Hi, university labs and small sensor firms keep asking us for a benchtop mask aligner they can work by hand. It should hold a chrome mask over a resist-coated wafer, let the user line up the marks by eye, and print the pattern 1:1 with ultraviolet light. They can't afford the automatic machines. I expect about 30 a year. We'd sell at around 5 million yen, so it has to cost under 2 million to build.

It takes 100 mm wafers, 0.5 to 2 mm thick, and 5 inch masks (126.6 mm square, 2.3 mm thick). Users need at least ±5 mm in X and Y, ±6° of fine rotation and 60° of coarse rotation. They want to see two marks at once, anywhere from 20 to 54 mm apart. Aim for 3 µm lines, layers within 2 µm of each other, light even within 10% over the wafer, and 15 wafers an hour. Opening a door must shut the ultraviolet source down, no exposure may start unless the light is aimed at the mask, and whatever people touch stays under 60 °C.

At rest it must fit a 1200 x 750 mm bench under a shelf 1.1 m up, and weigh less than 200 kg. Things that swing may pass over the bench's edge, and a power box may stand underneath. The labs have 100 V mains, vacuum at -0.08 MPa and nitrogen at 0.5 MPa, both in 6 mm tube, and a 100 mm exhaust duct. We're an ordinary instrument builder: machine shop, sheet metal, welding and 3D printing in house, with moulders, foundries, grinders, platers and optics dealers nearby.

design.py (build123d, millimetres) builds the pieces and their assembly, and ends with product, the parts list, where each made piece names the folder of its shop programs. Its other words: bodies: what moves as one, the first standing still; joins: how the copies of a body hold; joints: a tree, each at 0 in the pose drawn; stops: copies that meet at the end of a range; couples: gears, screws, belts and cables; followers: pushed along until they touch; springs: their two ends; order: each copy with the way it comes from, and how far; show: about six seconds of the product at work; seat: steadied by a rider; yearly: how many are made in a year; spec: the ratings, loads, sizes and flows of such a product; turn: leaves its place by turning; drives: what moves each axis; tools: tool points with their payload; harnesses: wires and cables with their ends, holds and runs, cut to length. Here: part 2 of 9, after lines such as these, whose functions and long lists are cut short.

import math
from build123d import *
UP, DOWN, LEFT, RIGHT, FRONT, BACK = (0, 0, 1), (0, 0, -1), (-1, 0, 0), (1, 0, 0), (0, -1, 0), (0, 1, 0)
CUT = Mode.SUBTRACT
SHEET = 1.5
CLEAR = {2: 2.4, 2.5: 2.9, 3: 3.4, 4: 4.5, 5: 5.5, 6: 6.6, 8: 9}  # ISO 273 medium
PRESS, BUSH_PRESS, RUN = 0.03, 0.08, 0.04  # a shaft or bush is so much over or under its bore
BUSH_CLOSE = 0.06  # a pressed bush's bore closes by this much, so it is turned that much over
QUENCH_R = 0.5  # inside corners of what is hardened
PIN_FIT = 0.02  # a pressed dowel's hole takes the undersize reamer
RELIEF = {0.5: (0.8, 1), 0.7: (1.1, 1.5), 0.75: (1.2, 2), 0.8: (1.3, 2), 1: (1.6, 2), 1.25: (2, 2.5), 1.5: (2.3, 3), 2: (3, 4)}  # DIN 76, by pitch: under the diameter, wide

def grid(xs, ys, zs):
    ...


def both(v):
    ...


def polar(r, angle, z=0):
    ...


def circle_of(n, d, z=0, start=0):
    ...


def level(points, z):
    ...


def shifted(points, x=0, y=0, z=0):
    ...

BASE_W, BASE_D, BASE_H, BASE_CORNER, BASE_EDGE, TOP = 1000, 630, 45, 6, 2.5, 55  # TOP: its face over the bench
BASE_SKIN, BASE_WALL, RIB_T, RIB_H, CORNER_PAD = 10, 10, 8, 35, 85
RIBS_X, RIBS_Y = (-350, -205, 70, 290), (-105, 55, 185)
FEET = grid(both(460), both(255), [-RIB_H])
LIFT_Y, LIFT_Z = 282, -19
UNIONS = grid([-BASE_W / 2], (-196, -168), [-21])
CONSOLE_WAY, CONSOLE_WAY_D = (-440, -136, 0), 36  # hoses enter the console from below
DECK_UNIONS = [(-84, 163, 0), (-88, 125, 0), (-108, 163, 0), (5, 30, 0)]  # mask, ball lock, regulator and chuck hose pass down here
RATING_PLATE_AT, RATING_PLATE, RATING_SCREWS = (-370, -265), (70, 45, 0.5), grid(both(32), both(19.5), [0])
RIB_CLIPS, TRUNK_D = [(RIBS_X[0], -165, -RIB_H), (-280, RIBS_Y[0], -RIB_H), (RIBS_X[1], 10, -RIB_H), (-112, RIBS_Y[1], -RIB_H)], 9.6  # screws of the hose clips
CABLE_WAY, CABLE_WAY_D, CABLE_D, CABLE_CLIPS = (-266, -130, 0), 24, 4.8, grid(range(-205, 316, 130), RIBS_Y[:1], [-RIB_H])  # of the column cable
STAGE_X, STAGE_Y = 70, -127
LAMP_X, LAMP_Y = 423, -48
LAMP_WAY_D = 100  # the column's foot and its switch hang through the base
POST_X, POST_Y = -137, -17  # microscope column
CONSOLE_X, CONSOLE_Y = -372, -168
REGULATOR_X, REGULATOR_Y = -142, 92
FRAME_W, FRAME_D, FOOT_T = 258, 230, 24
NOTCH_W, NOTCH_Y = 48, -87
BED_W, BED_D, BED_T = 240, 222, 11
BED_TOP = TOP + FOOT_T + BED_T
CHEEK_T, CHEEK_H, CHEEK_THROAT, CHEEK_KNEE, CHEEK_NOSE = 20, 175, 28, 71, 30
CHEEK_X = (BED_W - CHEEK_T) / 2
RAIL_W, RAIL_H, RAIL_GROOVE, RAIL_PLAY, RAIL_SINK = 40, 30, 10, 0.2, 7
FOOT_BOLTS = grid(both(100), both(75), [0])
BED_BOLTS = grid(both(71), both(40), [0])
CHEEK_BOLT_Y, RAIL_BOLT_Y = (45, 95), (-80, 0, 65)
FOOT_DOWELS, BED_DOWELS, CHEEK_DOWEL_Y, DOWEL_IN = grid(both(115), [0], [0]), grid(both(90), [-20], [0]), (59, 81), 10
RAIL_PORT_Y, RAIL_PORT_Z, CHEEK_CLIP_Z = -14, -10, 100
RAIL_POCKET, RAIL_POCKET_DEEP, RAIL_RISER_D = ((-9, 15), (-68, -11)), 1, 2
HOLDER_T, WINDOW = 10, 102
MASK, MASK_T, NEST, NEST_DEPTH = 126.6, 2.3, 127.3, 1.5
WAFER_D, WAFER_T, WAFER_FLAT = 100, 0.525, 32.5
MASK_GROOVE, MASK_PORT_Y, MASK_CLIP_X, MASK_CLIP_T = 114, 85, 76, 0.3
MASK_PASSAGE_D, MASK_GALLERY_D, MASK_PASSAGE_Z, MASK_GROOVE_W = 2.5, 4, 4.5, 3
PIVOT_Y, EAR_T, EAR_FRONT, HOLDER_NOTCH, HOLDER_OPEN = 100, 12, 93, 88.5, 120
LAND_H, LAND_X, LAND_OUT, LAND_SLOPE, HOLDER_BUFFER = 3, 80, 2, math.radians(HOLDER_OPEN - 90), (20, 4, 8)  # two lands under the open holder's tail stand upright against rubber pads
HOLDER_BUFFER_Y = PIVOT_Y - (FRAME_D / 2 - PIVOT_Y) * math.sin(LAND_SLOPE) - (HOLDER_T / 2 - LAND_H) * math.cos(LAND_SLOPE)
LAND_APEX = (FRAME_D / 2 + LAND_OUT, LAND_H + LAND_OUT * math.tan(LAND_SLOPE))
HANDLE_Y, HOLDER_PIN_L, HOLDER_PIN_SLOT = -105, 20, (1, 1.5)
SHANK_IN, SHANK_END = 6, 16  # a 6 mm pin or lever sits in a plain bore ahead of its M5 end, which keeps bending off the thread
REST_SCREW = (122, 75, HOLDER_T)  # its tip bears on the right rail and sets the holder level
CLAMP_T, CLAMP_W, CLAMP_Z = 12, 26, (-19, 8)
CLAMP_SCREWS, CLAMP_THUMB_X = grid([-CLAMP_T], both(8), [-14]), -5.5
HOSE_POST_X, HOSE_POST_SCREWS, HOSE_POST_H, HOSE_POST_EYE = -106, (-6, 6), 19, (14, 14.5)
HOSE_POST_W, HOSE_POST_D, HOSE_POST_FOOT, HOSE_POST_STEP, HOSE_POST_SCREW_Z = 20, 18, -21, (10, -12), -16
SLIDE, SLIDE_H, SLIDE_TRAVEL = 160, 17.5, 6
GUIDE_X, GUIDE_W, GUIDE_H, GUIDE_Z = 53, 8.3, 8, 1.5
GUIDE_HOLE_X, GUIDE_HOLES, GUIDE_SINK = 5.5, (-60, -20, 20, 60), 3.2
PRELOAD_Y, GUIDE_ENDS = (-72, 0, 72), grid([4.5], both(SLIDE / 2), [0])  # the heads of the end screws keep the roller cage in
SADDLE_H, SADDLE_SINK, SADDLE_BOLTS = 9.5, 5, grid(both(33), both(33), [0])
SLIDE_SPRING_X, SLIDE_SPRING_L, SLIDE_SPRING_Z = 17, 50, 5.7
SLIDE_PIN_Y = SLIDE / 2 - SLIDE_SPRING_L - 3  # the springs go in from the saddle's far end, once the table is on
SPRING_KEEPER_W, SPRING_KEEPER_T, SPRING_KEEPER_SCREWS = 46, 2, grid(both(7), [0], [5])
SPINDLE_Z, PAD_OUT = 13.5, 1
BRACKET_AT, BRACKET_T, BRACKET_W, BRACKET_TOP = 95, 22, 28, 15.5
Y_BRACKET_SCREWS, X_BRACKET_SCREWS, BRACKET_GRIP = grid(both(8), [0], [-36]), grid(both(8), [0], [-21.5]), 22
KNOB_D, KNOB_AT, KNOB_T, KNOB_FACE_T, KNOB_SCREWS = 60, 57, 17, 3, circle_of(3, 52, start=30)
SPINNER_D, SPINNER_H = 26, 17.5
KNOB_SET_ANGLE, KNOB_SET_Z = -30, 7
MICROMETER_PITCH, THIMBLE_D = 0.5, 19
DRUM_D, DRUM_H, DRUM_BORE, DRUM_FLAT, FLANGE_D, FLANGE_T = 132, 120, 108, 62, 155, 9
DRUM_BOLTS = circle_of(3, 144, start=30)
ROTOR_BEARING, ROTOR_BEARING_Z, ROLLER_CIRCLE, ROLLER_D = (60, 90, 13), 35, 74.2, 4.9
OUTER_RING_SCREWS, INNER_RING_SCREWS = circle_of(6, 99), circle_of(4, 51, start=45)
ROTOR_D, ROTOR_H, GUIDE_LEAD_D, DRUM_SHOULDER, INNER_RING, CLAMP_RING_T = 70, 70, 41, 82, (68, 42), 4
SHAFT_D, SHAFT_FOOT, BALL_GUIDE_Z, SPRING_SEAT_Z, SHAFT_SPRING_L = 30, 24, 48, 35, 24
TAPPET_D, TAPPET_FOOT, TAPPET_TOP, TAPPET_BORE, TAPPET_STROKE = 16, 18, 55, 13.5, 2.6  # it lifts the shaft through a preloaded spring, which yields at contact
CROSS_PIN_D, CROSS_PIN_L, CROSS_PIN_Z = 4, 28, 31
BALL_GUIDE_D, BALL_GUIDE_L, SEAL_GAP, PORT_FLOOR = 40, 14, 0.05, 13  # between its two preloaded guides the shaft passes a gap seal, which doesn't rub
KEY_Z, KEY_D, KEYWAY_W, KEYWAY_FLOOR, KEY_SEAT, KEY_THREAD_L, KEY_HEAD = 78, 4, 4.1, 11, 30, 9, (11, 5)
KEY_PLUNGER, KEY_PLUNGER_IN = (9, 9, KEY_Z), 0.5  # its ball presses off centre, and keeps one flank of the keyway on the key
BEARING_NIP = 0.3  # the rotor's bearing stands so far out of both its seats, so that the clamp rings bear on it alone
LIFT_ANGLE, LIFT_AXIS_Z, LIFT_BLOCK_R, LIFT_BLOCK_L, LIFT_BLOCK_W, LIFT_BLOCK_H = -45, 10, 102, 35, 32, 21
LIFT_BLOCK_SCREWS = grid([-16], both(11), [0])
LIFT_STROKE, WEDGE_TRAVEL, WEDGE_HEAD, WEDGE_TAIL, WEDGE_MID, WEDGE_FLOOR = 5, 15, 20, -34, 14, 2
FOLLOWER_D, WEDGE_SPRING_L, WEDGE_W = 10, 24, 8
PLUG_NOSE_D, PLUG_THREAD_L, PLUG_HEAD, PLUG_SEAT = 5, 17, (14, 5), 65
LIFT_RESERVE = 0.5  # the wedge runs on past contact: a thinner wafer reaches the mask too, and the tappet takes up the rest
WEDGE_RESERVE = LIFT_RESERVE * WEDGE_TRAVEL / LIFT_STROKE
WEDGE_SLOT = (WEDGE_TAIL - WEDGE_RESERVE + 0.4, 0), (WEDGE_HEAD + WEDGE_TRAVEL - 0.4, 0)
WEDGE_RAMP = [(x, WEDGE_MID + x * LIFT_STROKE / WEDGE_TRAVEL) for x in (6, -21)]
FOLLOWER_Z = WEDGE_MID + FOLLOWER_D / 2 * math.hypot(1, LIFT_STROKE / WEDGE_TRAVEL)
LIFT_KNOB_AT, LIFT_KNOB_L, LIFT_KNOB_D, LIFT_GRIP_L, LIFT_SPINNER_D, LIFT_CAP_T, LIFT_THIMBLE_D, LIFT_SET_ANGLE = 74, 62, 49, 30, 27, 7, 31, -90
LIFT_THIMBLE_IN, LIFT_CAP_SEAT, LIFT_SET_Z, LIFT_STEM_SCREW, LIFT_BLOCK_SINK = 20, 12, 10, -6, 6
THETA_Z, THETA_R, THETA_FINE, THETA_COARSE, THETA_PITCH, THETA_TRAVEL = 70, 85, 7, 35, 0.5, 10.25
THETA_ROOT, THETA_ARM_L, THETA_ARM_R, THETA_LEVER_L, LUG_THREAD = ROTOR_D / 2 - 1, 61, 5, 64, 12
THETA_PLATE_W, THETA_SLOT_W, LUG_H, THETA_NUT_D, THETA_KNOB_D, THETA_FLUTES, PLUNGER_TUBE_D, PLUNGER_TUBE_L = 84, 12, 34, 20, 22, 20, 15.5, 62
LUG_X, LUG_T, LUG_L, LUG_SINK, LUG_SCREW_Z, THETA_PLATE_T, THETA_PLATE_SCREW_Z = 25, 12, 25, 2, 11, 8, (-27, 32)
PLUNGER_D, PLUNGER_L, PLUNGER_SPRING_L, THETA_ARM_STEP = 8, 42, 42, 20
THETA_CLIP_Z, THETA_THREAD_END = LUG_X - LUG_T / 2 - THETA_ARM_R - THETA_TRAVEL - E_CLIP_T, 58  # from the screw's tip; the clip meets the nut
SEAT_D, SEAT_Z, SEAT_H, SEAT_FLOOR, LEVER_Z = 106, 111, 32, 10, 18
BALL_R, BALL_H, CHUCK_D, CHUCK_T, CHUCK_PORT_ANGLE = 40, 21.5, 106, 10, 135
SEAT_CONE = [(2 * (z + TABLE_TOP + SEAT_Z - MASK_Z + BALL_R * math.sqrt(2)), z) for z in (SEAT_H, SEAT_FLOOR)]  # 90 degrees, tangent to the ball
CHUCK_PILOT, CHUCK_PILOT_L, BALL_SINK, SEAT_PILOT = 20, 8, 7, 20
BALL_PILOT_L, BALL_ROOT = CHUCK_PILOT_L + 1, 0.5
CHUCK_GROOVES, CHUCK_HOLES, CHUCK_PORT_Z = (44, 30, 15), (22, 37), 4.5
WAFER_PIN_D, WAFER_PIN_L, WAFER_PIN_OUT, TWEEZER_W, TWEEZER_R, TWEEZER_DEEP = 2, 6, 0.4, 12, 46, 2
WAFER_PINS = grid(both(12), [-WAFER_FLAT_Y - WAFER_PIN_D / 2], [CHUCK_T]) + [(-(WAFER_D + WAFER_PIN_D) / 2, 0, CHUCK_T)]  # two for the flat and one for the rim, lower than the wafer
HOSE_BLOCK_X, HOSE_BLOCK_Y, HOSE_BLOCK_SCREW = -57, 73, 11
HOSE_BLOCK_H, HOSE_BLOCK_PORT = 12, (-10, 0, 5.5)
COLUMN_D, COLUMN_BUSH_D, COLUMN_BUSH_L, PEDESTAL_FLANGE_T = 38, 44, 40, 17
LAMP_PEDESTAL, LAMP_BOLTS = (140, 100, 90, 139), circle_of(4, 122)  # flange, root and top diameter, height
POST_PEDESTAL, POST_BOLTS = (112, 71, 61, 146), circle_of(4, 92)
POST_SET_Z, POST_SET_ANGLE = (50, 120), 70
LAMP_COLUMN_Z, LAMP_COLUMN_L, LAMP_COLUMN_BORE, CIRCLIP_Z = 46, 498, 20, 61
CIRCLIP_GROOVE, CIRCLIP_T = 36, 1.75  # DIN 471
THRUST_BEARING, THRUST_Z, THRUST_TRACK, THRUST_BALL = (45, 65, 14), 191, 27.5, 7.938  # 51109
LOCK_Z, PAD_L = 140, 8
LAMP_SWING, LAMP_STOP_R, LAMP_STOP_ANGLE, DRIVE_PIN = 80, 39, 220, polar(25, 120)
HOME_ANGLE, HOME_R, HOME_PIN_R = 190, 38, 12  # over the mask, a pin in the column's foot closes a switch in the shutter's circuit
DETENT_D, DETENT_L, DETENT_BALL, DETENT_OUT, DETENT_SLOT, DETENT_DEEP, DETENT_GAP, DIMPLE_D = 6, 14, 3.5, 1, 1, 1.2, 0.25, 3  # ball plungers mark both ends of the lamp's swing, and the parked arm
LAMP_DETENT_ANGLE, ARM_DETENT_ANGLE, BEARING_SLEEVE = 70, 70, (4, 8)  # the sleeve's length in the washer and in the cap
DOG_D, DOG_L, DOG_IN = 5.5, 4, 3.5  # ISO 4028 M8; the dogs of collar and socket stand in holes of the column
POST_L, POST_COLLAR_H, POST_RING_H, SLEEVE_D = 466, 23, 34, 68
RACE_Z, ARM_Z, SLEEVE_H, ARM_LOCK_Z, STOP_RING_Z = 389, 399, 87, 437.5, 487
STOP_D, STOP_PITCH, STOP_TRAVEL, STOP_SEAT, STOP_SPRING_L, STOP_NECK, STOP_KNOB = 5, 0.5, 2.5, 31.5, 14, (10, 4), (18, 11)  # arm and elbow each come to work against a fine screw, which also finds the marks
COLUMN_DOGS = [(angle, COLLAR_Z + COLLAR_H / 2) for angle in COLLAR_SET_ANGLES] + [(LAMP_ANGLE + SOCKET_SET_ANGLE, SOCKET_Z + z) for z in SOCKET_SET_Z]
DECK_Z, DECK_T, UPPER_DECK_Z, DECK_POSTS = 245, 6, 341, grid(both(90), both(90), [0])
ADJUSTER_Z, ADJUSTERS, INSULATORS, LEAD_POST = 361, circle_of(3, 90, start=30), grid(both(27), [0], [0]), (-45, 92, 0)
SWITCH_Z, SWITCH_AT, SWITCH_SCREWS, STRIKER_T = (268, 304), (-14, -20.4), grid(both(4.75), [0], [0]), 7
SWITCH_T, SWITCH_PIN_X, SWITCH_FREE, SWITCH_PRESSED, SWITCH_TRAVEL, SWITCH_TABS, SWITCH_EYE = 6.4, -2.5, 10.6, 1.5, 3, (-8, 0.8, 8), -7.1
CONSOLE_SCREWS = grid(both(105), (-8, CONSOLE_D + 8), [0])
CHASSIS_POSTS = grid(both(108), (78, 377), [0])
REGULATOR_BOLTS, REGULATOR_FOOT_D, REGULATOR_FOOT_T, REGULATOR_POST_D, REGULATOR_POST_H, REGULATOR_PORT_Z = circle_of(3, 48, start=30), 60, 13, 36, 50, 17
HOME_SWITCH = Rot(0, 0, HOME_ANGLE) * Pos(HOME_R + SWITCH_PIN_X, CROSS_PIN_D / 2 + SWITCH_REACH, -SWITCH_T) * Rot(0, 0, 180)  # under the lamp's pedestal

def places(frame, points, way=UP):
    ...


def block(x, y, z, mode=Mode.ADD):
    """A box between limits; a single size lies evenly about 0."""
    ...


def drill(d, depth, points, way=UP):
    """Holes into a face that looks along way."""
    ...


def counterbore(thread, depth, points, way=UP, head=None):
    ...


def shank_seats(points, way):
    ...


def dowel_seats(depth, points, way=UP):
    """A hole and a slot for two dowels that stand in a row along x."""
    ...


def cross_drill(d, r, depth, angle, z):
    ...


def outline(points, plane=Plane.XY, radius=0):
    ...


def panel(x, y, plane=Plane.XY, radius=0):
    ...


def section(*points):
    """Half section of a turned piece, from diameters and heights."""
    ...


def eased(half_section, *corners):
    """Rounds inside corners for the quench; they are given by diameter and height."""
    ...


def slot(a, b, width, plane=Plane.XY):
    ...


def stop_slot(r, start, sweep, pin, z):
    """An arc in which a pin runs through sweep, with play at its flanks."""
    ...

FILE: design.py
def bent(points, plane, t=SHEET):
    """Section of a bent sheet; the metal lies left of the line through the points."""
    line = [Vector(p) for p in points]
    ways = [(b - a).normalized() for a, b in zip(line, line[1:])]
    sides = [Vector(-w.Y, w.X) for w in ways]
    other = [p + (a + b) * (t / (1 + a.dot(b))) for p, a, b in zip(line, [sides[0], *sides], [*sides, sides[-1]])]
    with BuildSketch(plane) as sketch:
        Polygon(*line, *other[::-1], align=None)
        for k in range(1, len(line) - 1):
            left = ways[k - 1].cross(ways[k]).Z > 0
            fillet(sketch.vertices().sort_by_distance(line[k])[0], 2 * t if left else t)
            fillet(sketch.vertices().sort_by_distance(other[k])[0], t if left else 2 * t)
    return sketch.sketch


def stud(d, pitch, tip, shoulder):
    """Half section of a male thread, from its chamfered tip to the relief at its shoulder."""
    under, wide = RELIEF[pitch]
    way = math.copysign(1, shoulder - tip)
    return [(d - under, tip), (d, tip + way * under / 2), (d, shoulder - way * wide), (d - under, shoulder - way * wide), (d - under, shoulder)]


def groove(outside, root, z, wide):
    return [(outside, z - wide / 2), (root, z - wide / 2), (root, z + wide / 2), (outside, z + wide / 2)]


def flutes(d, count, width, z):
    drill(width, z[1] - z[0], circle_of(count, d + width / 2, z[1]))


def turned(*points):
    with BuildPart() as piece:
        revolve(section(*points), Axis.Z)
    return piece.part


def ring(outside, bore, height):
    return turned((bore, 0), (outside, 0), (outside, height), (bore, height))


# Base
BASE_BOSSES = shifted(LAMP_BOLTS, LAMP_X, LAMP_Y) + shifted(POST_BOLTS, POST_X, POST_Y) + shifted(FOOT_BOLTS, STAGE_X, STAGE_Y)
BASE_CLIPS = RIB_CLIPS + CABLE_CLIPS


def base_casting(stock=0):
    with BuildPart() as base:
        block(BASE_W + 2 * stock, BASE_D + 2 * stock, (-BASE_H, stock))
        extrude(panel(BASE_W - 2 * BASE_WALL, BASE_D - 2 * BASE_WALL, Plane.XY.offset(-BASE_H), 10), BASE_H - RIB_H, mode=CUT)
        with BuildSketch(Plane.XY.offset(-RIB_H)) as bays:
            Rectangle(BASE_W - 2 * BASE_WALL, BASE_D - 2 * BASE_WALL)
            with Locations(*grid(RIBS_X, [0], [0])):
                Rectangle(RIB_T, BASE_D, mode=CUT)
            with Locations(*grid([0], RIBS_Y, [0])):
                Rectangle(BASE_W, RIB_T, mode=CUT)
            with GridLocations(BASE_W, BASE_D, 2, 2):
                Rectangle(2 * CORNER_PAD, 2 * CORNER_PAD, mode=CUT)
            fillet(bays.vertices(), 6)
            with Locations(*BASE_BOSSES):
                Circle(9, mode=CUT)
        extrude(amount=RIB_H - BASE_SKIN, mode=CUT)
        fillet(base.edges().filter_by_position(Axis.Z, -BASE_SKIN - 0.1, -BASE_SKIN + 0.1), 3)
    return base.part


def make_base():
    with BuildPart() as base:
        add(base_casting())
        fillet(base.edges().group_by(Axis.Z)[-1], BASE_EDGE)
        extrude(panel(BASE_W, BASE_D, radius=BASE_CORNER), -BASE_H, mode=Mode.INTERSECT)
        drill(8, 22, BASE_BOSSES)
        dowel_seats(BASE_SKIN, shifted(FOOT_DOWELS, STAGE_X, STAGE_Y))
        drill(4, BASE_SKIN + 3, shifted(CONSOLE_SCREWS + CHASSIS_POSTS, CONSOLE_X, CONSOLE_Y) + shifted(REGULATOR_BOLTS, REGULATOR_X, REGULATOR_Y))
        drill(10, BASE_SKIN, DECK_UNIONS)
        drill(4, 10, BASE_CLIPS, DOWN)
        drill(2, 7, shifted(RATING_SCREWS, *RATING_PLATE_AT))
        drill(8, 27, FEET, DOWN)
        drill(CONSOLE_WAY_D, BASE_SKIN, [CONSOLE_WAY])
        drill(CABLE_WAY_D, BASE_SKIN, [CABLE_WAY])
        drill(LAMP_WAY_D, BASE_SKIN + 3, [(LAMP_X, LAMP_Y, 0)])
        drill(12, BASE_WALL, UNIONS, LEFT)
        for way in (LEFT, RIGHT):
            drill(16, 26, grid([way[0] * BASE_W / 2], both(LIFT_Y), [LIFT_Z]), way)  # M16 for carrying bars
    return base.part


def make_rating_plate():
    length, width, thick = RATING_PLATE
    with BuildPart() as plate:
        extrude(panel(length, width, radius=1), thick)
        drill(CLEAR[2], thick, level(RATING_SCREWS, thick))
    return plate.part


def make_lifting_cap():
    with BuildPart() as cap:
        revolve(section((0, -12), (14, -12), (16, -11), (16, 0), (28, 0), (28, 8), (0, 8)), Axis.Z)
        fillet(cap.edges().sort_by(Axis.Z)[-1], 2.5)
    return cap.part


# Stage frame
def make_foot_plate():
    with BuildPart() as foot:
        block(FRAME_W, FRAME_D, (0, FOOT_T))
        chamfer(foot.edges().group_by(Axis.Z)[-1], 0.5)
        extrude(panel(NOTCH_W, (-FRAME_D, NOTCH_Y), radius=6), FOOT_T, mode=CUT)
        counterbore(8, FOOT_T, level(FOOT_BOLTS, FOOT_T))
        drill(6, 16, level(BED_BOLTS, FOOT_T))
        drill(6 - PIN_FIT, DOWEL_IN + 1, level(BED_DOWELS, FOOT_T))
        drill(6 - PIN_FIT, DOWEL_IN + 1, FOOT_DOWELS, DOWN)
        drill(4, 14, shifted(Y_BRACKET_SCREWS, y=NOTCH_Y, z=BED_TOP + SPINDLE_Z - TOP), FRONT)
    return foot.part


def make_bed_plate():
    with BuildPart() as bed:
        block(BED_W, BED_D, (0, BED_T))
        extrude(panel(NOTCH_W, (-FRAME_D, NOTCH_Y), radius=6), BED_T, mode=CUT)
        counterbore(6, BED_T, level(BED_BOLTS, BED_T))
        counterbore(6, BED_T, grid(both(CHEEK_X), CHEEK_BOLT_Y, [0]), DOWN)
        dowel_seats(7.5, BED_DOWELS, DOWN)
        drill(6, BED_T, grid(both(CHEEK_X), CHEEK_DOWEL_Y, [BED_T]))
        drill(4, BED_T, level(SADDLE_BOLTS, BED_T))
        drill(3, BED_T, grid(both(GUIDE_X - GUIDE_HOLE_X), GUIDE_HOLES, [BED_T]))
    return bed.part


def make_cheek():
    front, back = -FRAME_D / 2, BED_D / 2
    with BuildPart() as cheek:
        extrude(outline([(CHEEK_THROAT, 0), (back, 0), (back, CHEEK_H), (front, CHEEK_H), (front, CHEEK_H - CHEEK_NOSE), (CHEEK_THROAT, CHEEK_KNEE)], Plane.YZ), CHEEK_T / 2, both=True)
        fillet(cheek.edges().filter_by(Axis.X).sort_by_distance((0, CHEEK_THROAT, CHEEK_KNEE))[0], 9)
        drill(6, 16, grid([0], CHEEK_BOLT_Y, [0]), DOWN)
        drill(6 - PIN_FIT, DOWEL_IN + 1, grid([0], CHEEK_DOWEL_Y, [0]), DOWN)
        drill(6, 16, grid([0], RAIL_BOLT_Y, [CHEEK_H]))
        drill(4, 10, [(0, back, CHEEK_CLIP_Z)], BACK)  # for a hose clip
    return cheek.part


def rail(side):
    """The origin lies on its top face, over the cheek."""
    outer = FRAME_W / 2 - CHEEK_X
    with BuildPart() as bar:
        block((side * (outer - RAIL_W), side * outer), FRAME_D, (-RAIL_H, 0))
        block((side * (outer - EAR_T), side * outer), (EAR_FRONT, FRAME_D / 2), (0, HOLDER_T))
        block(CHEEK_T + RAIL_PLAY, FRAME_D, (-RAIL_H, RAIL_GROOVE - RAIL_H), CUT)
        extrude(panel((-side * RAIL_W, side * (outer - EAR_T)), (HOLDER_BUFFER_Y - HOLDER_BUFFER[1], FRAME_D), radius=3.5), -12, mode=CUT)  # the holder's tail swings here
        counterbore(6, RAIL_H, grid([0], RAIL_BOLT_Y, [0]), head=RAIL_SINK)
        drill(6, EAR_T, [(side * outer, PIVOT_Y, HOLDER_T / 2)], (side, 0, 0))
    return bar.part


def make_right_rail():
    return rail(1)


def make_left_rail():
    outer = CHEEK_X - FRAME_W / 2
    with BuildPart() as bar:
        add(rail(-1))
        drill(5, 7, [(outer, RAIL_PORT_Y, RAIL_PORT_Z)], LEFT)
        drill(3.5, 3 - outer, [(outer, RAIL_PORT_Y, RAIL_PORT_Z)], LEFT)
        extrude(panel(*RAIL_POCKET, radius=3.5), -RAIL_POCKET_DEEP, mode=CUT)  # vacuum clamp of the holder
        drill(RAIL_RISER_D, -RAIL_PORT_Z, [(0, RAIL_PORT_Y, 0)])
        drill(3, 8, [(outer, PIVOT_Y + y, HOLDER_T / 2 + z) for _, y, z in CLAMP_SCREWS], LEFT)
        drill(3, 9, [(HOSE_POST_X + CHEEK_X + x, FRAME_D / 2, HOSE_POST_SCREW_Z) for x in HOSE_POST_SCREWS], BACK)
    return bar.part


def make_mask_holder():
    inner, (y, z) = FRAME_W / 2 - EAR_T - 0.05, LAND_APEX
    run = z / math.tan(LAND_SLOPE)
    with BuildPart() as holder:
        block(FRAME_W, FRAME_D, (0, HOLDER_T))
        chamfer(holder.edges().group_by(Axis.Z)[-1], 0.5)
        extrude(panel(WINDOW, WINDOW, radius=4), HOLDER_T, mode=CUT)
        block(NEST, NEST, (0, NEST_DEPTH), CUT)  # mask nest
        drill(5, NEST_DEPTH, grid(both(NEST / 2 - 1), both(NEST / 2 - 1), [0]), DOWN)
        extrude(panel(MASK_GROOVE + MASK_GROOVE_W, MASK_GROOVE + MASK_GROOVE_W, radius=8) - panel(MASK_GROOVE - MASK_GROOVE_W, MASK_GROOVE - MASK_GROOVE_W, radius=5), NEST_DEPTH + 1, mode=CUT)  # vacuum groove
        drill(MASK_PASSAGE_D, 6, [(0, MASK_GROOVE / 2, 0)], DOWN)
        for d, depth in ((5, 9), (MASK_GALLERY_D, FRAME_D / 2 - MASK_PORT_Y + 3), (MASK_PASSAGE_D, (FRAME_D - MASK_GROOVE) / 2 + 2)):
            drill(d, depth, [(0, FRAME_D / 2, MASK_PASSAGE_Z)], BACK)
        drill(5, 6.5, [(0, MASK_PORT_Y, HOLDER_T)])
        drill(4, HOLDER_T, [REST_SCREW])
        drill(3, 7, grid(both(MASK_CLIP_X), [0], [0]), DOWN)
        for side in both(1):
            extrude(panel((side * inner, side * FRAME_W), (HOLDER_NOTCH, FRAME_D), radius=2.5), HOLDER_T, mode=CUT)
            shank_seats([(side * inner, PIVOT_Y, HOLDER_T / 2), (side * FRAME_W / 2, HANDLE_Y, HOLDER_T / 2)], (side, 0, 0))
            extrude(outline([(y - run, 0), (y, 0), (y, z)], Plane.YZ.offset(side * LAND_X)), side * (FRAME_W / 2 - LAND_X), mode=CUT)
            with Locations((side * LAND_X, y, z / 2)):
                Cone(run, 0, z, mode=CUT)
    return holder.part


def make_holder_pin():
    """Pivot and lifting handle of the mask holder; its M5 end screws into the holder's edge."""
    with BuildPart() as pin:
        revolve(section((0, -SHANK_END), *stud(5, 0.8, -SHANK_END, -SHANK_IN), (6 - RUN, -SHANK_IN), (6 - RUN, HOLDER_PIN_L - 0.5), (5, HOLDER_PIN_L), (0, HOLDER_PIN_L)), Axis.Z)
        block(HOLDER_PIN_SLOT[0], 6, (HOLDER_PIN_L - HOLDER_PIN_SLOT[1], HOLDER_PIN_L), CUT)
    return pin.part


def make_mask_clip():
    with BuildPart() as clip:
        extrude(panel((-15.5, 5), 10, radius=2), MASK_CLIP_T)
        drill(CLEAR[3], MASK_CLIP_T, [(0, 0, MASK_CLIP_T)])
    return clip.part


def make_hinge_clamp():
    with BuildPart() as clamp:
        block((-CLAMP_T, 0), CLAMP_W, CLAMP_Z)
        chamfer(clamp.edges().filter_by(Axis.X), 1.5)
        drill(6.2, CLAMP_T, [(0, 0, 0)], RIGHT)
        drill(CLEAR[3], 12, CLAMP_SCREWS, LEFT)
        drill(4, CLAMP_Z[1], [(CLAMP_THUMB_X, 0, CLAMP_Z[1])])
    return clamp.part


def make_hose_post():
    face, ledge = HOSE_POST_STEP
    with BuildPart() as post:
        extrude(outline([(0, HOSE_POST_FOOT), (HOSE_POST_D, HOSE_POST_FOOT), (HOSE_POST_D, HOSE_POST_H), (face, HOSE_POST_H), (face, ledge), (0, ledge)], Plane.YZ), HOSE_POST_W / 2, both=True)
        fillet(post.edges().filter_by(Axis.X).sort_by_distance((0, face, ledge))[0], 3)
        drill(CLEAR[3], HOSE_POST_D, grid(HOSE_POST_SCREWS, [HOSE_POST_D], [HOSE_POST_SCREW_Z]), BACK)
        drill(4.2, HOSE_POST_W, [(HOSE_POST_W / 2, *HOSE_POST_EYE)], RIGHT)
    return post.part


# Slides
def make_saddle():
    with BuildPart() as saddle:
        block(2 * (GUIDE_X - 9), SLIDE, (0, SADDLE_H))
        block(2 * (GUIDE_X - 0.7), SLIDE, (0, GUIDE_Z))
        counterbore(4, SADDLE_H, level(SADDLE_BOLTS, SADDLE_H), head=SADDLE_SINK)
        drill(CLEAR[3], GUIDE_Z, grid(both(GUIDE_X - GUIDE_HOLE_X), GUIDE_HOLES, [GUIDE_Z]))
        top = Plane.XY.offset(SADDLE_H)
        for x in both(SLIDE_SPRING_X):
            extrude(panel((x - 4, x + 4), (SLIDE_PIN_Y - 12, SLIDE), top, 3), SLIDE_SPRING_Z - 3.9 - SADDLE_H, mode=CUT)
        drill(3, 9, shifted(SPRING_KEEPER_SCREWS, y=SLIDE / 2), BACK)
        extrude(slot((0, 0.5 - SLIDE_TRAVEL), (0, SLIDE_TRAVEL - 0.5), 7, top), -8, mode=CUT)  # its ends stop the table
    return saddle.part


def make_spring_keeper():
    with BuildPart() as keeper:
        extrude(panel(SPRING_KEEPER_W, (0.5, SADDLE_H), Plane.XZ, 1), -SPRING_KEEPER_T)
        drill(CLEAR[3], SPRING_KEEPER_T, SPRING_KEEPER_SCREWS, FRONT)
    return keeper.part


def table(preload_side):
    roof = GUIDE_Z + GUIDE_H
    with BuildPart() as plate:
        block(SLIDE, SLIDE, (0.5, SLIDE_H))
        chamfer(plate.edges().filter_by(Axis.Z), 0.5)
        block(2 * (GUIDE_X + 9.2), SLIDE, (0, roof), CUT)
        block(2 * (GUIDE_X + 0.7), SLIDE, (0, roof + 0.5), CUT)
        counterbore(4, SLIDE_H, grid(both(GUIDE_X + GUIDE_HOLE_X), GUIDE_HOLES, [SLIDE_H]))
        drill(6 - PIN_FIT, SLIDE_H - roof, grid(both(SLIDE_SPRING_X), [SLIDE_PIN_Y], [roof + 0.5]) + [(0, 0, roof + 0.5)], DOWN)
        drill(4 - PIN_FIT, 11 - PAD_OUT, [(0, -SLIDE / 2, SPINDLE_Z)], FRONT)
        drill(4, 20, grid([preload_side * SLIDE / 2], PRELOAD_Y, [GUIDE_Z + GUIDE_H / 2]), (preload_side, 0, 0))
    return plate.part


def make_y_table():
    with BuildPart() as plate:
        add(table(-1))
        drill(4, 8, level(SADDLE_BOLTS, SLIDE_H))
        drill(3, 8, grid(GUIDE_HOLES, both(GUIDE_X - GUIDE_HOLE_X), [SLIDE_H]))
        drill(4, 12, [(SLIDE / 2, y, SLIDE_H + SPINDLE_Z + z) for y, _, z in X_BRACKET_SCREWS], RIGHT)
    return plate.part


def make_x_table():
    in_plan = [(Rot(0, 0, LIFT_ANGLE) * Pos(LIFT_BLOCK_R + x, y)).position for x, y, _ in LIFT_BLOCK_SCREWS] + [Vector(HOSE_BLOCK_X + HOSE_BLOCK_SCREW, HOSE_BLOCK_Y)]
    with BuildPart() as plate:
        add(table(1))
        drill(5, 10, [(y, -x, SLIDE_H) for x, y, _ in DRUM_BOLTS])
        drill(4, 8.5, [(p.Y, -p.X, SLIDE_H) for p in in_plan])
    return plate.part


def micrometer_bracket(reach, foot, screws):
    """The origin lies on the spindle's axis, in the face toward the table."""
    with BuildPart() as bracket:
        extrude(outline([(-BRACKET_T, foot[0]), (reach, foot[0]), (reach, foot[1]), (0, foot[1]), (0, BRACKET_TOP), (-BRACKET_T, BRACKET_TOP)], Plane.YZ), BRACKET_W / 2, both=True)
        drill(12, BRACKET_T, [(0, -BRACKET_T, 0)], FRONT)
        drill(4, BRACKET_TOP, [(0, -BRACKET_T / 2, BRACKET_TOP)])
        counterbore(4, BRACKET_T + reach, shifted(screws, y=-BRACKET_T), FRONT, head=BRACKET_T + reach - BRACKET_GRIP)
    return bracket.part


def make_y_bracket():
    return micrometer_bracket(BRACKET_AT + NOTCH_Y, (-43, -25), Y_BRACKET_SCREWS)


def make_x_bracket():
    return micrometer_bracket(BRACKET_AT - SLIDE / 2, (-29, -14), X_BRACKET_SCREWS)


def make_slide_knob():
    with BuildPart() as knob:
        revolve(section((THIMBLE_D, 0), (KNOB_D - 2, 0), (KNOB_D, 1), (KNOB_D, KNOB_T), (THIMBLE_D, KNOB_T)), Axis.Z)
        drill(2.5, 8, level(KNOB_SCREWS, KNOB_T))
        cross_drill(4, KNOB_D / 2, KNOB_D / 2, KNOB_SET_ANGLE, KNOB_SET_Z)
    return knob.part


def make_spinner_knob():
    with BuildPart() as knob:
        revolve(section((0, 0), (KNOB_D, 0), (KNOB_D, 2), (KNOB_D - 2, KNOB_FACE_T), (SPINNER_D, KNOB_FACE_T), (SPINNER_D, SPINNER_H - 1.5), (SPINNER_D - 3, SPINNER_H), (0, SPINNER_H)), Axis.Z)
        drill(CLEAR[2.5], KNOB_FACE_T, level(KNOB_SCREWS, KNOB_FACE_T))
    return knob.part


# Lift, rotation and chuck
def make_drum():
    bore, seat, top = ROTOR_BEARING[1], ROTOR_BEARING_Z, ROTOR_BEARING_Z + ROTOR_BEARING[2] - BEARING_NIP
    along = Plane.XY.rotated((0, 0, LIFT_ANGLE))
    with BuildPart() as drum:
        revolve(section((0, 0), (FLANGE_D, 0), (FLANGE_D, FLANGE_T - 1), (FLANGE_D - 2, FLANGE_T), (DRUM_D, FLANGE_T), (DRUM_D, DRUM_H), (DRUM_D - 6, DRUM_H + 3), (DRUM_BORE, DRUM_H + 3),
                        (DRUM_BORE, top), (bore, top), (bore, seat), (DRUM_SHOULDER, seat), (DRUM_SHOULDER, FLANGE_T), (0, FLANGE_T)), Axis.Z)
        extrude(outline([(0, 0), polar(120, -140)[:2], polar(120, -40)[:2]], Plane.XY.offset(DRUM_H)), 3, mode=CUT)  # the lever swings here
        block(DRUM_D, (-DRUM_D, -DRUM_FLAT), (THETA_Z - 34, THETA_Z + 39), CUT)
        extrude(slot((-9, THETA_Z), (9, THETA_Z), THETA_SLOT_W, Plane.XZ), DRUM_D, mode=CUT)
        drill(4, 9, grid([0], [-DRUM_FLAT], [THETA_Z + z for z in THETA_PLATE_SCREW_Z]), FRONT)
        drill(CLEAR[5], FLANGE_T, level(DRUM_BOLTS, FLANGE_T))
        drill(3, 10, level(OUTER_RING_SCREWS, top))
        extrude(panel((DRUM_D / 2 + 0.5, FLANGE_D), LIFT_BLOCK_W + 5, along, 3.5), FLANGE_T, mode=CUT)
        extrude(panel((-FLANGE_D, -DRUM_D / 2 - 0.5), 26, along, 3.5), FLANGE_T, mode=CUT)  # the way to the spring's plug
        extrude(slot(*WEDGE_SLOT, WEDGE_W, along), FLANGE_T, mode=CUT)  # guides the wedge
        for angle in (LIFT_ANGLE, LIFT_ANGLE + 180):
            cross_drill(8.5, DRUM_D / 2 + 1, 34, angle, LIFT_AXIS_Z)
        cross_drill(10, DRUM_D / 2 + 1, 17, LIFT_ANGLE + 180, LIFT_AXIS_Z)
        cross_drill(16, DRUM_D / 2 + 1, DRUM_D / 2 + 1 - PLUG_SEAT, LIFT_ANGLE + 180, LIFT_AXIS_Z)
    return drum.part


def make_wedge_way():
    with BuildPart() as way:
        extrude(slot(*WEDGE_SLOT, WEDGE_W - 0.2), WEDGE_FLOOR)
    return way.part


def make_wedge():
    (_, crest), (_, hollow) = WEDGE_RAMP
    with BuildPart() as wedge:
        extrude(outline([(WEDGE_TAIL, WEDGE_FLOOR), (WEDGE_HEAD, WEDGE_FLOOR), (WEDGE_HEAD, crest), *WEDGE_RAMP, (WEDGE_TAIL + 6, hollow), (WEDGE_TAIL + 6, WEDGE_MID), (WEDGE_TAIL, WEDGE_MID)], Plane.XZ),
                (WEDGE_W - RUN) / 2, both=True)
        fillet(wedge.edges().filter_by(Axis.Y).sort_by_distance((WEDGE_TAIL + 6, 0, hollow))[0], 3.5)
    return wedge.part


def make_spring_plug():
    """Seats the wedge's spring; its nose ends the wedge's travel, a little past contact."""
    (head, high), nose = PLUG_HEAD, WEDGE_RESERVE - WEDGE_SPRING_L
    with BuildPart() as plug:
        revolve(section((0, nose), (PLUG_NOSE_D - 1, nose), (PLUG_NOSE_D, nose + 0.5), (PLUG_NOSE_D, 0), *stud(10, 1, 0, PLUG_THREAD_L),
                        (head, PLUG_THREAD_L), (head, PLUG_THREAD_L + high), (0, PLUG_THREAD_L + high)), Axis.Z)
        flutes(head, 12, 2, (PLUG_THREAD_L, PLUG_THREAD_L + high))
    return plug.part

def make_lift_block():
    with BuildPart() as holder:
        block((-LIFT_BLOCK_L, 0), LIFT_BLOCK_W, (0, LIFT_BLOCK_H))
        drill(14, LIFT_BLOCK_L, [(0, 0, LIFT_AXIS_Z)], RIGHT)
        counterbore(4, LIFT_BLOCK_H, level(LIFT_BLOCK_SCREWS, LIFT_BLOCK_H), head=LIFT_BLOCK_SINK)
        drill(4, LIFT_BLOCK_W / 2, [(LIFT_STEM_SCREW, LIFT_BLOCK_W / 2, LIFT_AXIS_Z)], BACK)
    return holder.part


def make_lift_knob():
    with BuildPart() as knob:
        revolve(section((0, 0), (LIFT_KNOB_D - 3, 0), (LIFT_KNOB_D, 1.5), (LIFT_KNOB_D, LIFT_GRIP_L - 2), (LIFT_KNOB_D - 4, LIFT_GRIP_L), (LIFT_SPINNER_D, LIFT_GRIP_L), (LIFT_SPINNER_D, LIFT_KNOB_L), (0, LIFT_KNOB_L)), Axis.Z)
        drill(LIFT_THIMBLE_D, LIFT_THIMBLE_IN, [(0, 0, 0)], DOWN)
        drill(LIFT_CAP_SEAT, 8, [(0, 0, LIFT_KNOB_L)])
        cross_drill(4, LIFT_KNOB_D / 2, 12, LIFT_SET_ANGLE, LIFT_SET_Z)
    return knob.part


def make_lift_knob_cap():
    return turned((0, -6), (LIFT_CAP_SEAT - 1, -6), (LIFT_CAP_SEAT + PRESS, -5), (LIFT_CAP_SEAT + PRESS, 0),
                  (LIFT_SPINNER_D, 0), (LIFT_SPINNER_D, LIFT_CAP_T - 1), (LIFT_SPINNER_D - 2, LIFT_CAP_T), (0, LIFT_CAP_T))


def make_rotor():
    bore, _, width = ROTOR_BEARING
    roof, key = BALL_GUIDE_Z - ROTOR_BEARING_Z, KEY_Z - ROTOR_BEARING_Z
    seal, low, high = SHAFT_D + SEAL_GAP, roof + BALL_GUIDE_L, ROTOR_H - BALL_GUIDE_L
    with BuildPart() as rotor:
        revolve(section((GUIDE_LEAD_D, BEARING_NIP), (bore - 1, BEARING_NIP), (bore, BEARING_NIP + 0.5), (bore, width), (ROTOR_D, width), (ROTOR_D, ROTOR_H), (BALL_GUIDE_D + 1, ROTOR_H), (BALL_GUIDE_D, ROTOR_H - 1),
                        (BALL_GUIDE_D, high), (seal, high), (seal, low + 1), (seal + 1, low), (BALL_GUIDE_D, low), (BALL_GUIDE_D, roof), (GUIDE_LEAD_D, roof - 1)), Axis.Z)
        drill(3, 10, INNER_RING_SCREWS, DOWN)
        cross_drill(8, ROTOR_D / 2, 14, -90, THETA_Z - ROTOR_BEARING_Z)
        cross_drill(12, ROTOR_D / 2, 1, -90, THETA_Z - ROTOR_BEARING_Z)
        cross_drill(3, ROTOR_D / 2, 22, -90, THETA_Z - ROTOR_BEARING_Z)  # vacuum for the ball lock
        for d, floor in ((KEY_HEAD[0] + 1, KEY_SEAT), (6, KEY_SEAT - KEY_THREAD_L - 1), (KEY_D, KEYWAY_FLOOR)):
            cross_drill(d, ROTOR_D / 2, ROTOR_D / 2 - floor, 90, key)
        for d, depth in ((8, 10), (DETENT_D, ROTOR_D / 2)):
            drill(d, depth, [(ROTOR_D / 2, KEY_PLUNGER[1], key)], RIGHT)
    return rotor.part


def make_key_pin():
    """The origin lies under its head, which sets the depth; the reamed bore ahead of the thread locates it."""
    d, tip, (head, high) = KEY_D - PIN_FIT, KEYWAY_FLOOR + 0.5 - KEY_SEAT, KEY_HEAD
    with BuildPart() as pin:
        revolve(section((0, tip), (d - 0.6, tip), (d, tip + 0.3), (d, 2 - KEY_THREAD_L), *stud(6, 1, 2 - KEY_THREAD_L, 0), (head, 0), (head, high), (0, high)), Axis.Z)
        block(2, head, (high - 1.2, high), CUT)
    return pin.part


def clamp_ring(outside, bore, screws):
    with BuildPart() as clamp:
        add(ring(outside, bore, CLAMP_RING_T))
        drill(CLEAR[3], CLAMP_RING_T, level(screws, CLAMP_RING_T))
    return clamp.part


def make_outer_clamp_ring():
    return clamp_ring(DRUM_BORE - 1, DRUM_SHOULDER, OUTER_RING_SCREWS)


def make_inner_clamp_ring():
    return clamp_ring(*INNER_RING, INNER_RING_SCREWS)


def make_lift_shaft():
    top, roof = SEAT_Z + SEAT_FLOOR + 1, SPRING_SEAT_Z + SHAFT_SPRING_L
    pilot, (land, offset, _) = SEAT_PILOT - RUN, KEY_PLUNGER
    undercut, seat_groove = groove(pilot, pilot - 1.2, SEAT_Z + 1.1, 2.2), groove(pilot, 17.5, SEAT_Z + 5, 2.1)
    half = section((0, roof), (TAPPET_D, roof), (TAPPET_D, SHAFT_FOOT), (SHAFT_D - 1, SHAFT_FOOT), (SHAFT_D, SHAFT_FOOT + 2), (SHAFT_D, SEAT_Z - 2),
                   (SHAFT_D - 1, SEAT_Z), *undercut[1:], *seat_groove, (pilot, top), (10, top), (10, top - 14), (5, top - 14), (5, THETA_Z), (0, THETA_Z))
    low, high = KEY_Z - 2 * LIFT_RESERVE, KEY_Z + LIFT_STROKE
    with BuildPart() as shaft:
        revolve(eased(half, (TAPPET_D, roof), *undercut[1:3], *seat_groove[1:3]), Axis.Z)
        cross_drill(CROSS_PIN_D - PIN_FIT, SHAFT_D / 2, SHAFT_D, 0, CROSS_PIN_Z)
        extrude(slot((0, THETA_Z), (0, THETA_Z + LIFT_STROKE), 5, Plane.XZ.offset(PORT_FLOOR)), 5, mode=CUT)  # faces the rotor's vacuum port over the whole stroke
        fillet(shaft.faces().filter_by(Plane.XZ).sort_by(Axis.Y)[0].edges(), QUENCH_R)
        cross_drill(3, 15, 15, -90, THETA_Z + LIFT_STROKE / 2)
        extrude(slot((0, low), (0, high), KEYWAY_W, Plane.XZ.offset(-KEYWAY_FLOOR)), -5, mode=CUT)  # keyway; it stops the fall
        fillet(shaft.faces().filter_by(Plane.XZ).sort_by(Axis.Y)[-1].edges(), QUENCH_R)
        with BuildPart(mode=CUT) as pocket:  # the key plunger runs on its floor
            extrude(slot((offset, low), (offset, high), DETENT_D + 2, Plane.YZ.offset(land)), SHAFT_D / 2)
            fillet(pocket.edges().group_by(Axis.X)[0], QUENCH_R)
    return shaft.part


def make_lift_tappet():
    """The cross pin stands in its wide hole, and keeps the spring preloaded."""
    d, cup, floor = TAPPET_D - RUN, FOLLOWER_D - PIN_FIT, FOLLOWER_Z + FOLLOWER_D / 2
    with BuildPart() as tappet:
        revolve(section((0, floor), (cup, floor), (cup, TAPPET_FOOT), (d - 2, TAPPET_FOOT), (d, TAPPET_FOOT + 1), (d, TAPPET_TOP - 0.5), (d - 0.6, TAPPET_TOP),
                        (TAPPET_BORE, TAPPET_TOP), (TAPPET_BORE, SPRING_SEAT_Z), (0, SPRING_SEAT_Z)), Axis.Z)
        cross_drill(CROSS_PIN_D + TAPPET_STROKE, TAPPET_D / 2, TAPPET_D, 0, CROSS_PIN_Z - TAPPET_STROKE / 2)
    return tappet.part


def make_ball_seat():
    with BuildPart() as seat:
        revolve(section((SEAT_PILOT + 1, 0), (SEAT_D, 0), (SEAT_D, SEAT_H - 2), (SEAT_D - 4, SEAT_H), *SEAT_CONE, (SEAT_PILOT, SEAT_FLOOR), (SEAT_PILOT, 1.5)), Axis.Z)
        shank_seats([(0, 1 - SEAT_D / 2, LEVER_Z)], FRONT)
        cross_drill(8, SEAT_D / 2, 1, -90, LEVER_Z)
    return seat.part


def make_seat_screw():
    with BuildPart() as screw:
        revolve(section((3, -10), *stud(10, 1.5, -10, 0), (28, 0), (28, 3), (3, 3)), Axis.Z)
        block(2, 28, (1.8, 3), CUT)
    return screw.part


def make_levelling_ball():
    centre = CHUCK_T + WAFER_T  # the wafer's face tilts without shifting
    with BuildPart() as ball:
        with BuildSketch(Plane.XZ):
            with Locations((0, centre)):
                Circle(BALL_R)
            Rectangle(BALL_R, BALL_H, align=(Align.MIN, Align.MAX), mode=Mode.INTERSECT)
        revolve(axis=Axis.Z)
        drill(CHUCK_PILOT, BALL_PILOT_L, [(0, 0, 0)])
        counterbore(6, BALL_H, [(0, 0, -BALL_H)], DOWN, head=BALL_SINK)
        floors = ball.faces().filter_by(Plane.XY).sort_by(Axis.Z)[1:3]
        fillet([floor.outer_wire().edge() for floor in floors], BALL_ROOT)  # against cracks in the quench
    return ball.part


def make_chuck():
    pilot = CHUCK_PILOT - RUN
    with BuildPart() as chuck:
        revolve(section((0, -CHUCK_PILOT_L), (pilot - 1, -CHUCK_PILOT_L), (pilot, 0.5 - CHUCK_PILOT_L), (pilot, 0), (CHUCK_D, 0), (CHUCK_D, CHUCK_T), (0, CHUCK_T)), Axis.Z)  # wafer chuck 100
        with BuildSketch(Plane.XY.offset(CHUCK_T)):
            for r in CHUCK_GROOVES:
                Circle(r + 1)
                Circle(r - 1, mode=CUT)
            SlotOverall(2 * CHUCK_GROOVES[0] + 1, 2, rotation=CHUCK_PORT_ANGLE)
        extrude(amount=-0.5, mode=CUT)
        drill(2, 6.5, [polar(r, CHUCK_PORT_ANGLE, CHUCK_T) for r in CHUCK_HOLES])
        cross_drill(3, CHUCK_D / 2, 33, CHUCK_PORT_ANGLE, CHUCK_PORT_Z)
        cross_drill(5, CHUCK_D / 2, 6, CHUCK_PORT_ANGLE, CHUCK_PORT_Z)
        drill(6, 13, [(0, 0, -CHUCK_PILOT_L)], DOWN)
        drill(WAFER_PIN_D, CHUCK_T, WAFER_PINS)  # H7 on m6 pins
        extrude(panel((TWEEZER_R, CHUCK_D), TWEEZER_W, Plane.XY.offset(CHUCK_T), 2.5), -TWEEZER_DEEP, mode=CUT)  # tweezers get under the wafer here
    return chuck.part


def make_theta_lever():
    return turned((0, -SHANK_END), *stud(5, 0.8, -SHANK_END, -SHANK_IN), (6 - RUN, -SHANK_IN), (6 - RUN, THETA_LEVER_L),
                  *stud(4, 0.7, THETA_LEVER_L + 7, THETA_LEVER_L)[::-1], (0, THETA_LEVER_L + 7))


def make_theta_arm():
    d, root = 2 * THETA_ARM_R, stud(8, 1.25, -10, 0)
    passage = [(5, THETA_ARM_L), (5, THETA_ARM_L - 6), (4, THETA_ARM_L - 6), (4, THETA_ARM_STEP), (3, THETA_ARM_STEP), (3, -10)]
    with BuildPart() as arm:
        revolve(eased(section(*root, (d, 0), (d, THETA_ARM_L - 0.5), (d - 1, THETA_ARM_L), *passage), *root[-2:]), Axis.Z)
    return arm.part


def make_theta_plate():
    swing = math.radians(THETA_FINE)
    reach = (DRUM_FLAT + THETA_PLATE_T) * math.tan(swing) + THETA_ARM_R / math.cos(swing) - THETA_SLOT_W / 2
    with BuildPart() as plate:
        block(THETA_PLATE_W, (-THETA_PLATE_T, 0), (THETA_PLATE_SCREW_Z[0] - 6, THETA_PLATE_SCREW_Z[1] + 6))
        for z in THETA_PLATE_SCREW_Z:
            for side in both(1):
                extrude(panel((side * 8, side * 60), (z, 3 * z), Plane.XZ, 3), THETA_PLATE_T, mode=CUT)
        extrude(slot((-reach, 0), (reach, 0), THETA_SLOT_W, Plane.XZ), THETA_PLATE_T, mode=CUT)  # its ends stop the arm
        drill(CLEAR[4], THETA_PLATE_T, grid([0], [0], THETA_PLATE_SCREW_Z), BACK)
        drill(4, THETA_PLATE_T, grid(both(LUG_X), [0], both(LUG_SCREW_Z)), BACK)
    return plate.part


def make_theta_lug():
    back = THETA_R - DRUM_FLAT - THETA_PLATE_T
    with BuildPart() as lug:
        block(LUG_T, (back - LUG_L, back), LUG_H)
        chamfer(lug.edges().filter_by(Axis.Y), 1)
        drill(LUG_THREAD, LUG_T, [(LUG_T / 2, 0, 0)], RIGHT)
        counterbore(4, LUG_L, grid([0], [back - LUG_L], both(LUG_SCREW_Z)), FRONT, head=LUG_SINK)
    return lug.part


def make_theta_nut():
    with BuildPart() as nut:
        revolve(section((6, -LUG_T), *stud(LUG_THREAD, 1, -LUG_T, 0), (14, 0), (14, 3), (THETA_NUT_D, 3), (THETA_NUT_D, 9), (THETA_NUT_D - 2, 10), (6, 10)), Axis.Z)
        flutes(THETA_NUT_D, THETA_FLUTES, 2, (3, 10))
    return nut.part


def make_theta_screw():
    with BuildPart() as screw:
        revolve(section((0, 0), (2, 0), (6, 2), *groove(6, 4, THETA_CLIP_Z + 0.4, 0.8), (6, 62), (14, 62), (14, 66), (THETA_KNOB_D - 1, 66), (THETA_KNOB_D, 66.5), (THETA_KNOB_D, 74), (THETA_KNOB_D - 2, 75), (0, 75)), Axis.Z)
        flutes(THETA_KNOB_D, THETA_FLUTES, 2, (66, 75))
    return screw.part


def make_plunger_tube():
    floor = THETA_ARM_R + PLUNGER_L + PLUNGER_SPRING_L - LUG_X - LUG_T / 2
    return turned((PLUNGER_D, -LUG_T), *stud(LUG_THREAD, 1, -LUG_T, 0), (PLUNGER_TUBE_D, 0), (PLUNGER_TUBE_D, PLUNGER_TUBE_L - 1), (PLUNGER_TUBE_D - 2, PLUNGER_TUBE_L),
                  (2, PLUNGER_TUBE_L), (2, floor), (PLUNGER_D, floor))


def make_theta_plunger():
    return turned((0, 0), (3, 0), (PLUNGER_D - RUN, 1.5), (PLUNGER_D - RUN, PLUNGER_L), (0, PLUNGER_L))


def make_hose_block():
    with BuildPart() as union:
        block((HOSE_BLOCK_PORT[0], HOSE_BLOCK_SCREW + 5), HOSE_BLOCK_H, (0, HOSE_BLOCK_H))
        drill(5, 5, [(0, 0, HOSE_BLOCK_H)])
        drill(3, 8.5, [(0, 0, HOSE_BLOCK_H)])
        drill(5, 5.5, [HOSE_BLOCK_PORT], LEFT)
        drill(2.5, 10, [HOSE_BLOCK_PORT], LEFT)
        drill(CLEAR[4], HOSE_BLOCK_H, [(HOSE_BLOCK_SCREW, 0, HOSE_BLOCK_H)])
    return union.part


# Coil springs, drawn as tubes of their fitted length: outside, wire, active coils, free and fitted length
COILS = {
    "Slide spring": (7.5, 0.7, 28, 80, SLIDE_SPRING_L),  # 6 to 9 N each
    "Wedge spring": (7.5, 0.7, 20, 52, WEDGE_SPRING_L),
    "Lift spring": (13, 1.4, 10, 46, SHAFT_SPRING_L),
    "Plunger spring": (7.5, 0.7, 30, 75, PLUNGER_SPRING_L),  # 5 to 10 N
    "Centring spring": (7, 0.9, 7, 19, ADJUSTER_Z - UPPER_DECK_Z - DECK_T),  # 18 N each
    "Stop spring": (7, 0.9, 7, 19, STOP_SPRING_L),  # 9 to 27 N each
}


def coil(name):
    outside, wire, _, _, length = COILS[name]
    return ring(outside, outside - 2 * wire, length)


def make_slide_spring():
    return coil("Slide spring")


def make_wedge_spring():
    return coil("Wedge spring")


def make_lift_spring():
    return coil("Lift spring")


def make_plunger_spring():
    return coil("Plunger spring")


def make_centring_spring():
    return coil("Centring spring")


def make_stop_spring():
    return coil("Stop spring")


# Columns
def pedestal(sizes, bolts, bore):
    flange, root, top, height = sizes
    with BuildPart() as foot:
        revolve(section((bore, 0), (flange, 0), (flange, PEDESTAL_FLANGE_T), (root, PEDESTAL_FLANGE_T), (top, height), (bore, height)), Axis.Z)
        fillet(foot.edges().filter_by(GeomType.CIRCLE).group_by(Axis.Z)[1], 2)
        drill(CLEAR[8], PEDESTAL_FLANGE_T, level(bolts, PEDESTAL_FLANGE_T))
    return foot.part


def make_lamp_pedestal():
    height = LAMP_PEDESTAL[3]
    with BuildPart() as foot:
        add(pedestal(LAMP_PEDESTAL, LAMP_BOLTS, COLUMN_BUSH_D))
        drill(THRUST_BEARING[1] + 1, TOP + height - THRUST_Z, [(0, 0, height)])
        drill(58, CIRCLIP_Z + 2 - TOP, [(0, 0, 0)], DOWN)
        extrude(stop_slot(LAMP_STOP_R, LAMP_STOP_ANGLE - LAMP_SWING, LAMP_SWING, 6, height), -7, mode=CUT)
        cross_drill(8, 50, 30, 0, LOCK_Z - TOP)
        drill(DIMPLE_D, 2, [polar(LAMP_STOP_R, LAMP_DETENT_ANGLE - swing, height) for swing in (0, LAMP_SWING)])
        drill(2, 8, [screw.position for screw in places(HOME_SWITCH, level(SWITCH_SCREWS, SWITCH_T))], DOWN)
    return foot.part


def make_scope_pedestal():
    with BuildPart() as foot:
        add(pedestal(POST_PEDESTAL, POST_BOLTS, COLUMN_D))
        fillet(foot.edges().filter_by(GeomType.CIRCLE).group_by(Axis.Z)[-1].sort_by(SortBy.RADIUS)[-1], 3)
        for z in POST_SET_Z:
            cross_drill(8, 36, 20, POST_SET_ANGLE, z)
    return foot.part


def make_column_bush():
    d, bore = COLUMN_BUSH_D + BUSH_PRESS, COLUMN_D + BUSH_CLOSE
    return turned((bore + 1, 0), (d - 1, 0), (d, 1.5), (d, COLUMN_BUSH_L - 1.5), (d - 1, COLUMN_BUSH_L), (bore + 1, COLUMN_BUSH_L), (bore, COLUMN_BUSH_L - 0.5), (bore, 0.5))


def make_lamp_column():
    d, wide = COLUMN_D - RUN, CIRCLIP_T + 0.1
    with BuildPart() as column:
        revolve(section((LAMP_COLUMN_BORE, 0), (d - 1, 0), (d, 0.5), *groove(d, CIRCLIP_GROOVE, CIRCLIP_Z - LAMP_COLUMN_Z + wide / 2, wide),
                        (d, LAMP_COLUMN_L - 1), (d - 2, LAMP_COLUMN_L), (LAMP_COLUMN_BORE, LAMP_COLUMN_L)), Axis.Z)
        for angle, z in COLUMN_DOGS:
            cross_drill(DOG_D, d / 2, DOG_IN, angle, z - LAMP_COLUMN_Z)
        cross_drill(CROSS_PIN_D - PIN_FIT, d / 2, d / 2, HOME_ANGLE, TOP - SWITCH_T / 2 - LAMP_COLUMN_Z)
    return column.part


def make_scope_column():
    d = COLUMN_D - RUN
    with BuildPart() as column:
        revolve(section((0, 0), (d - 2, 0), (d, 1), (d, POST_L - 1.5), (d - 3, POST_L), (0, POST_L)), Axis.Z)
        cross_drill(DIMPLE_D, d / 2, 2, ARM_DETENT_ANGLE, ARM_LOCK_Z - TOP)
    return column.part


def make_lock_pad():
    return turned((0, 0), (6.5, 0), (6.5, PAD_L), (0, PAD_L))
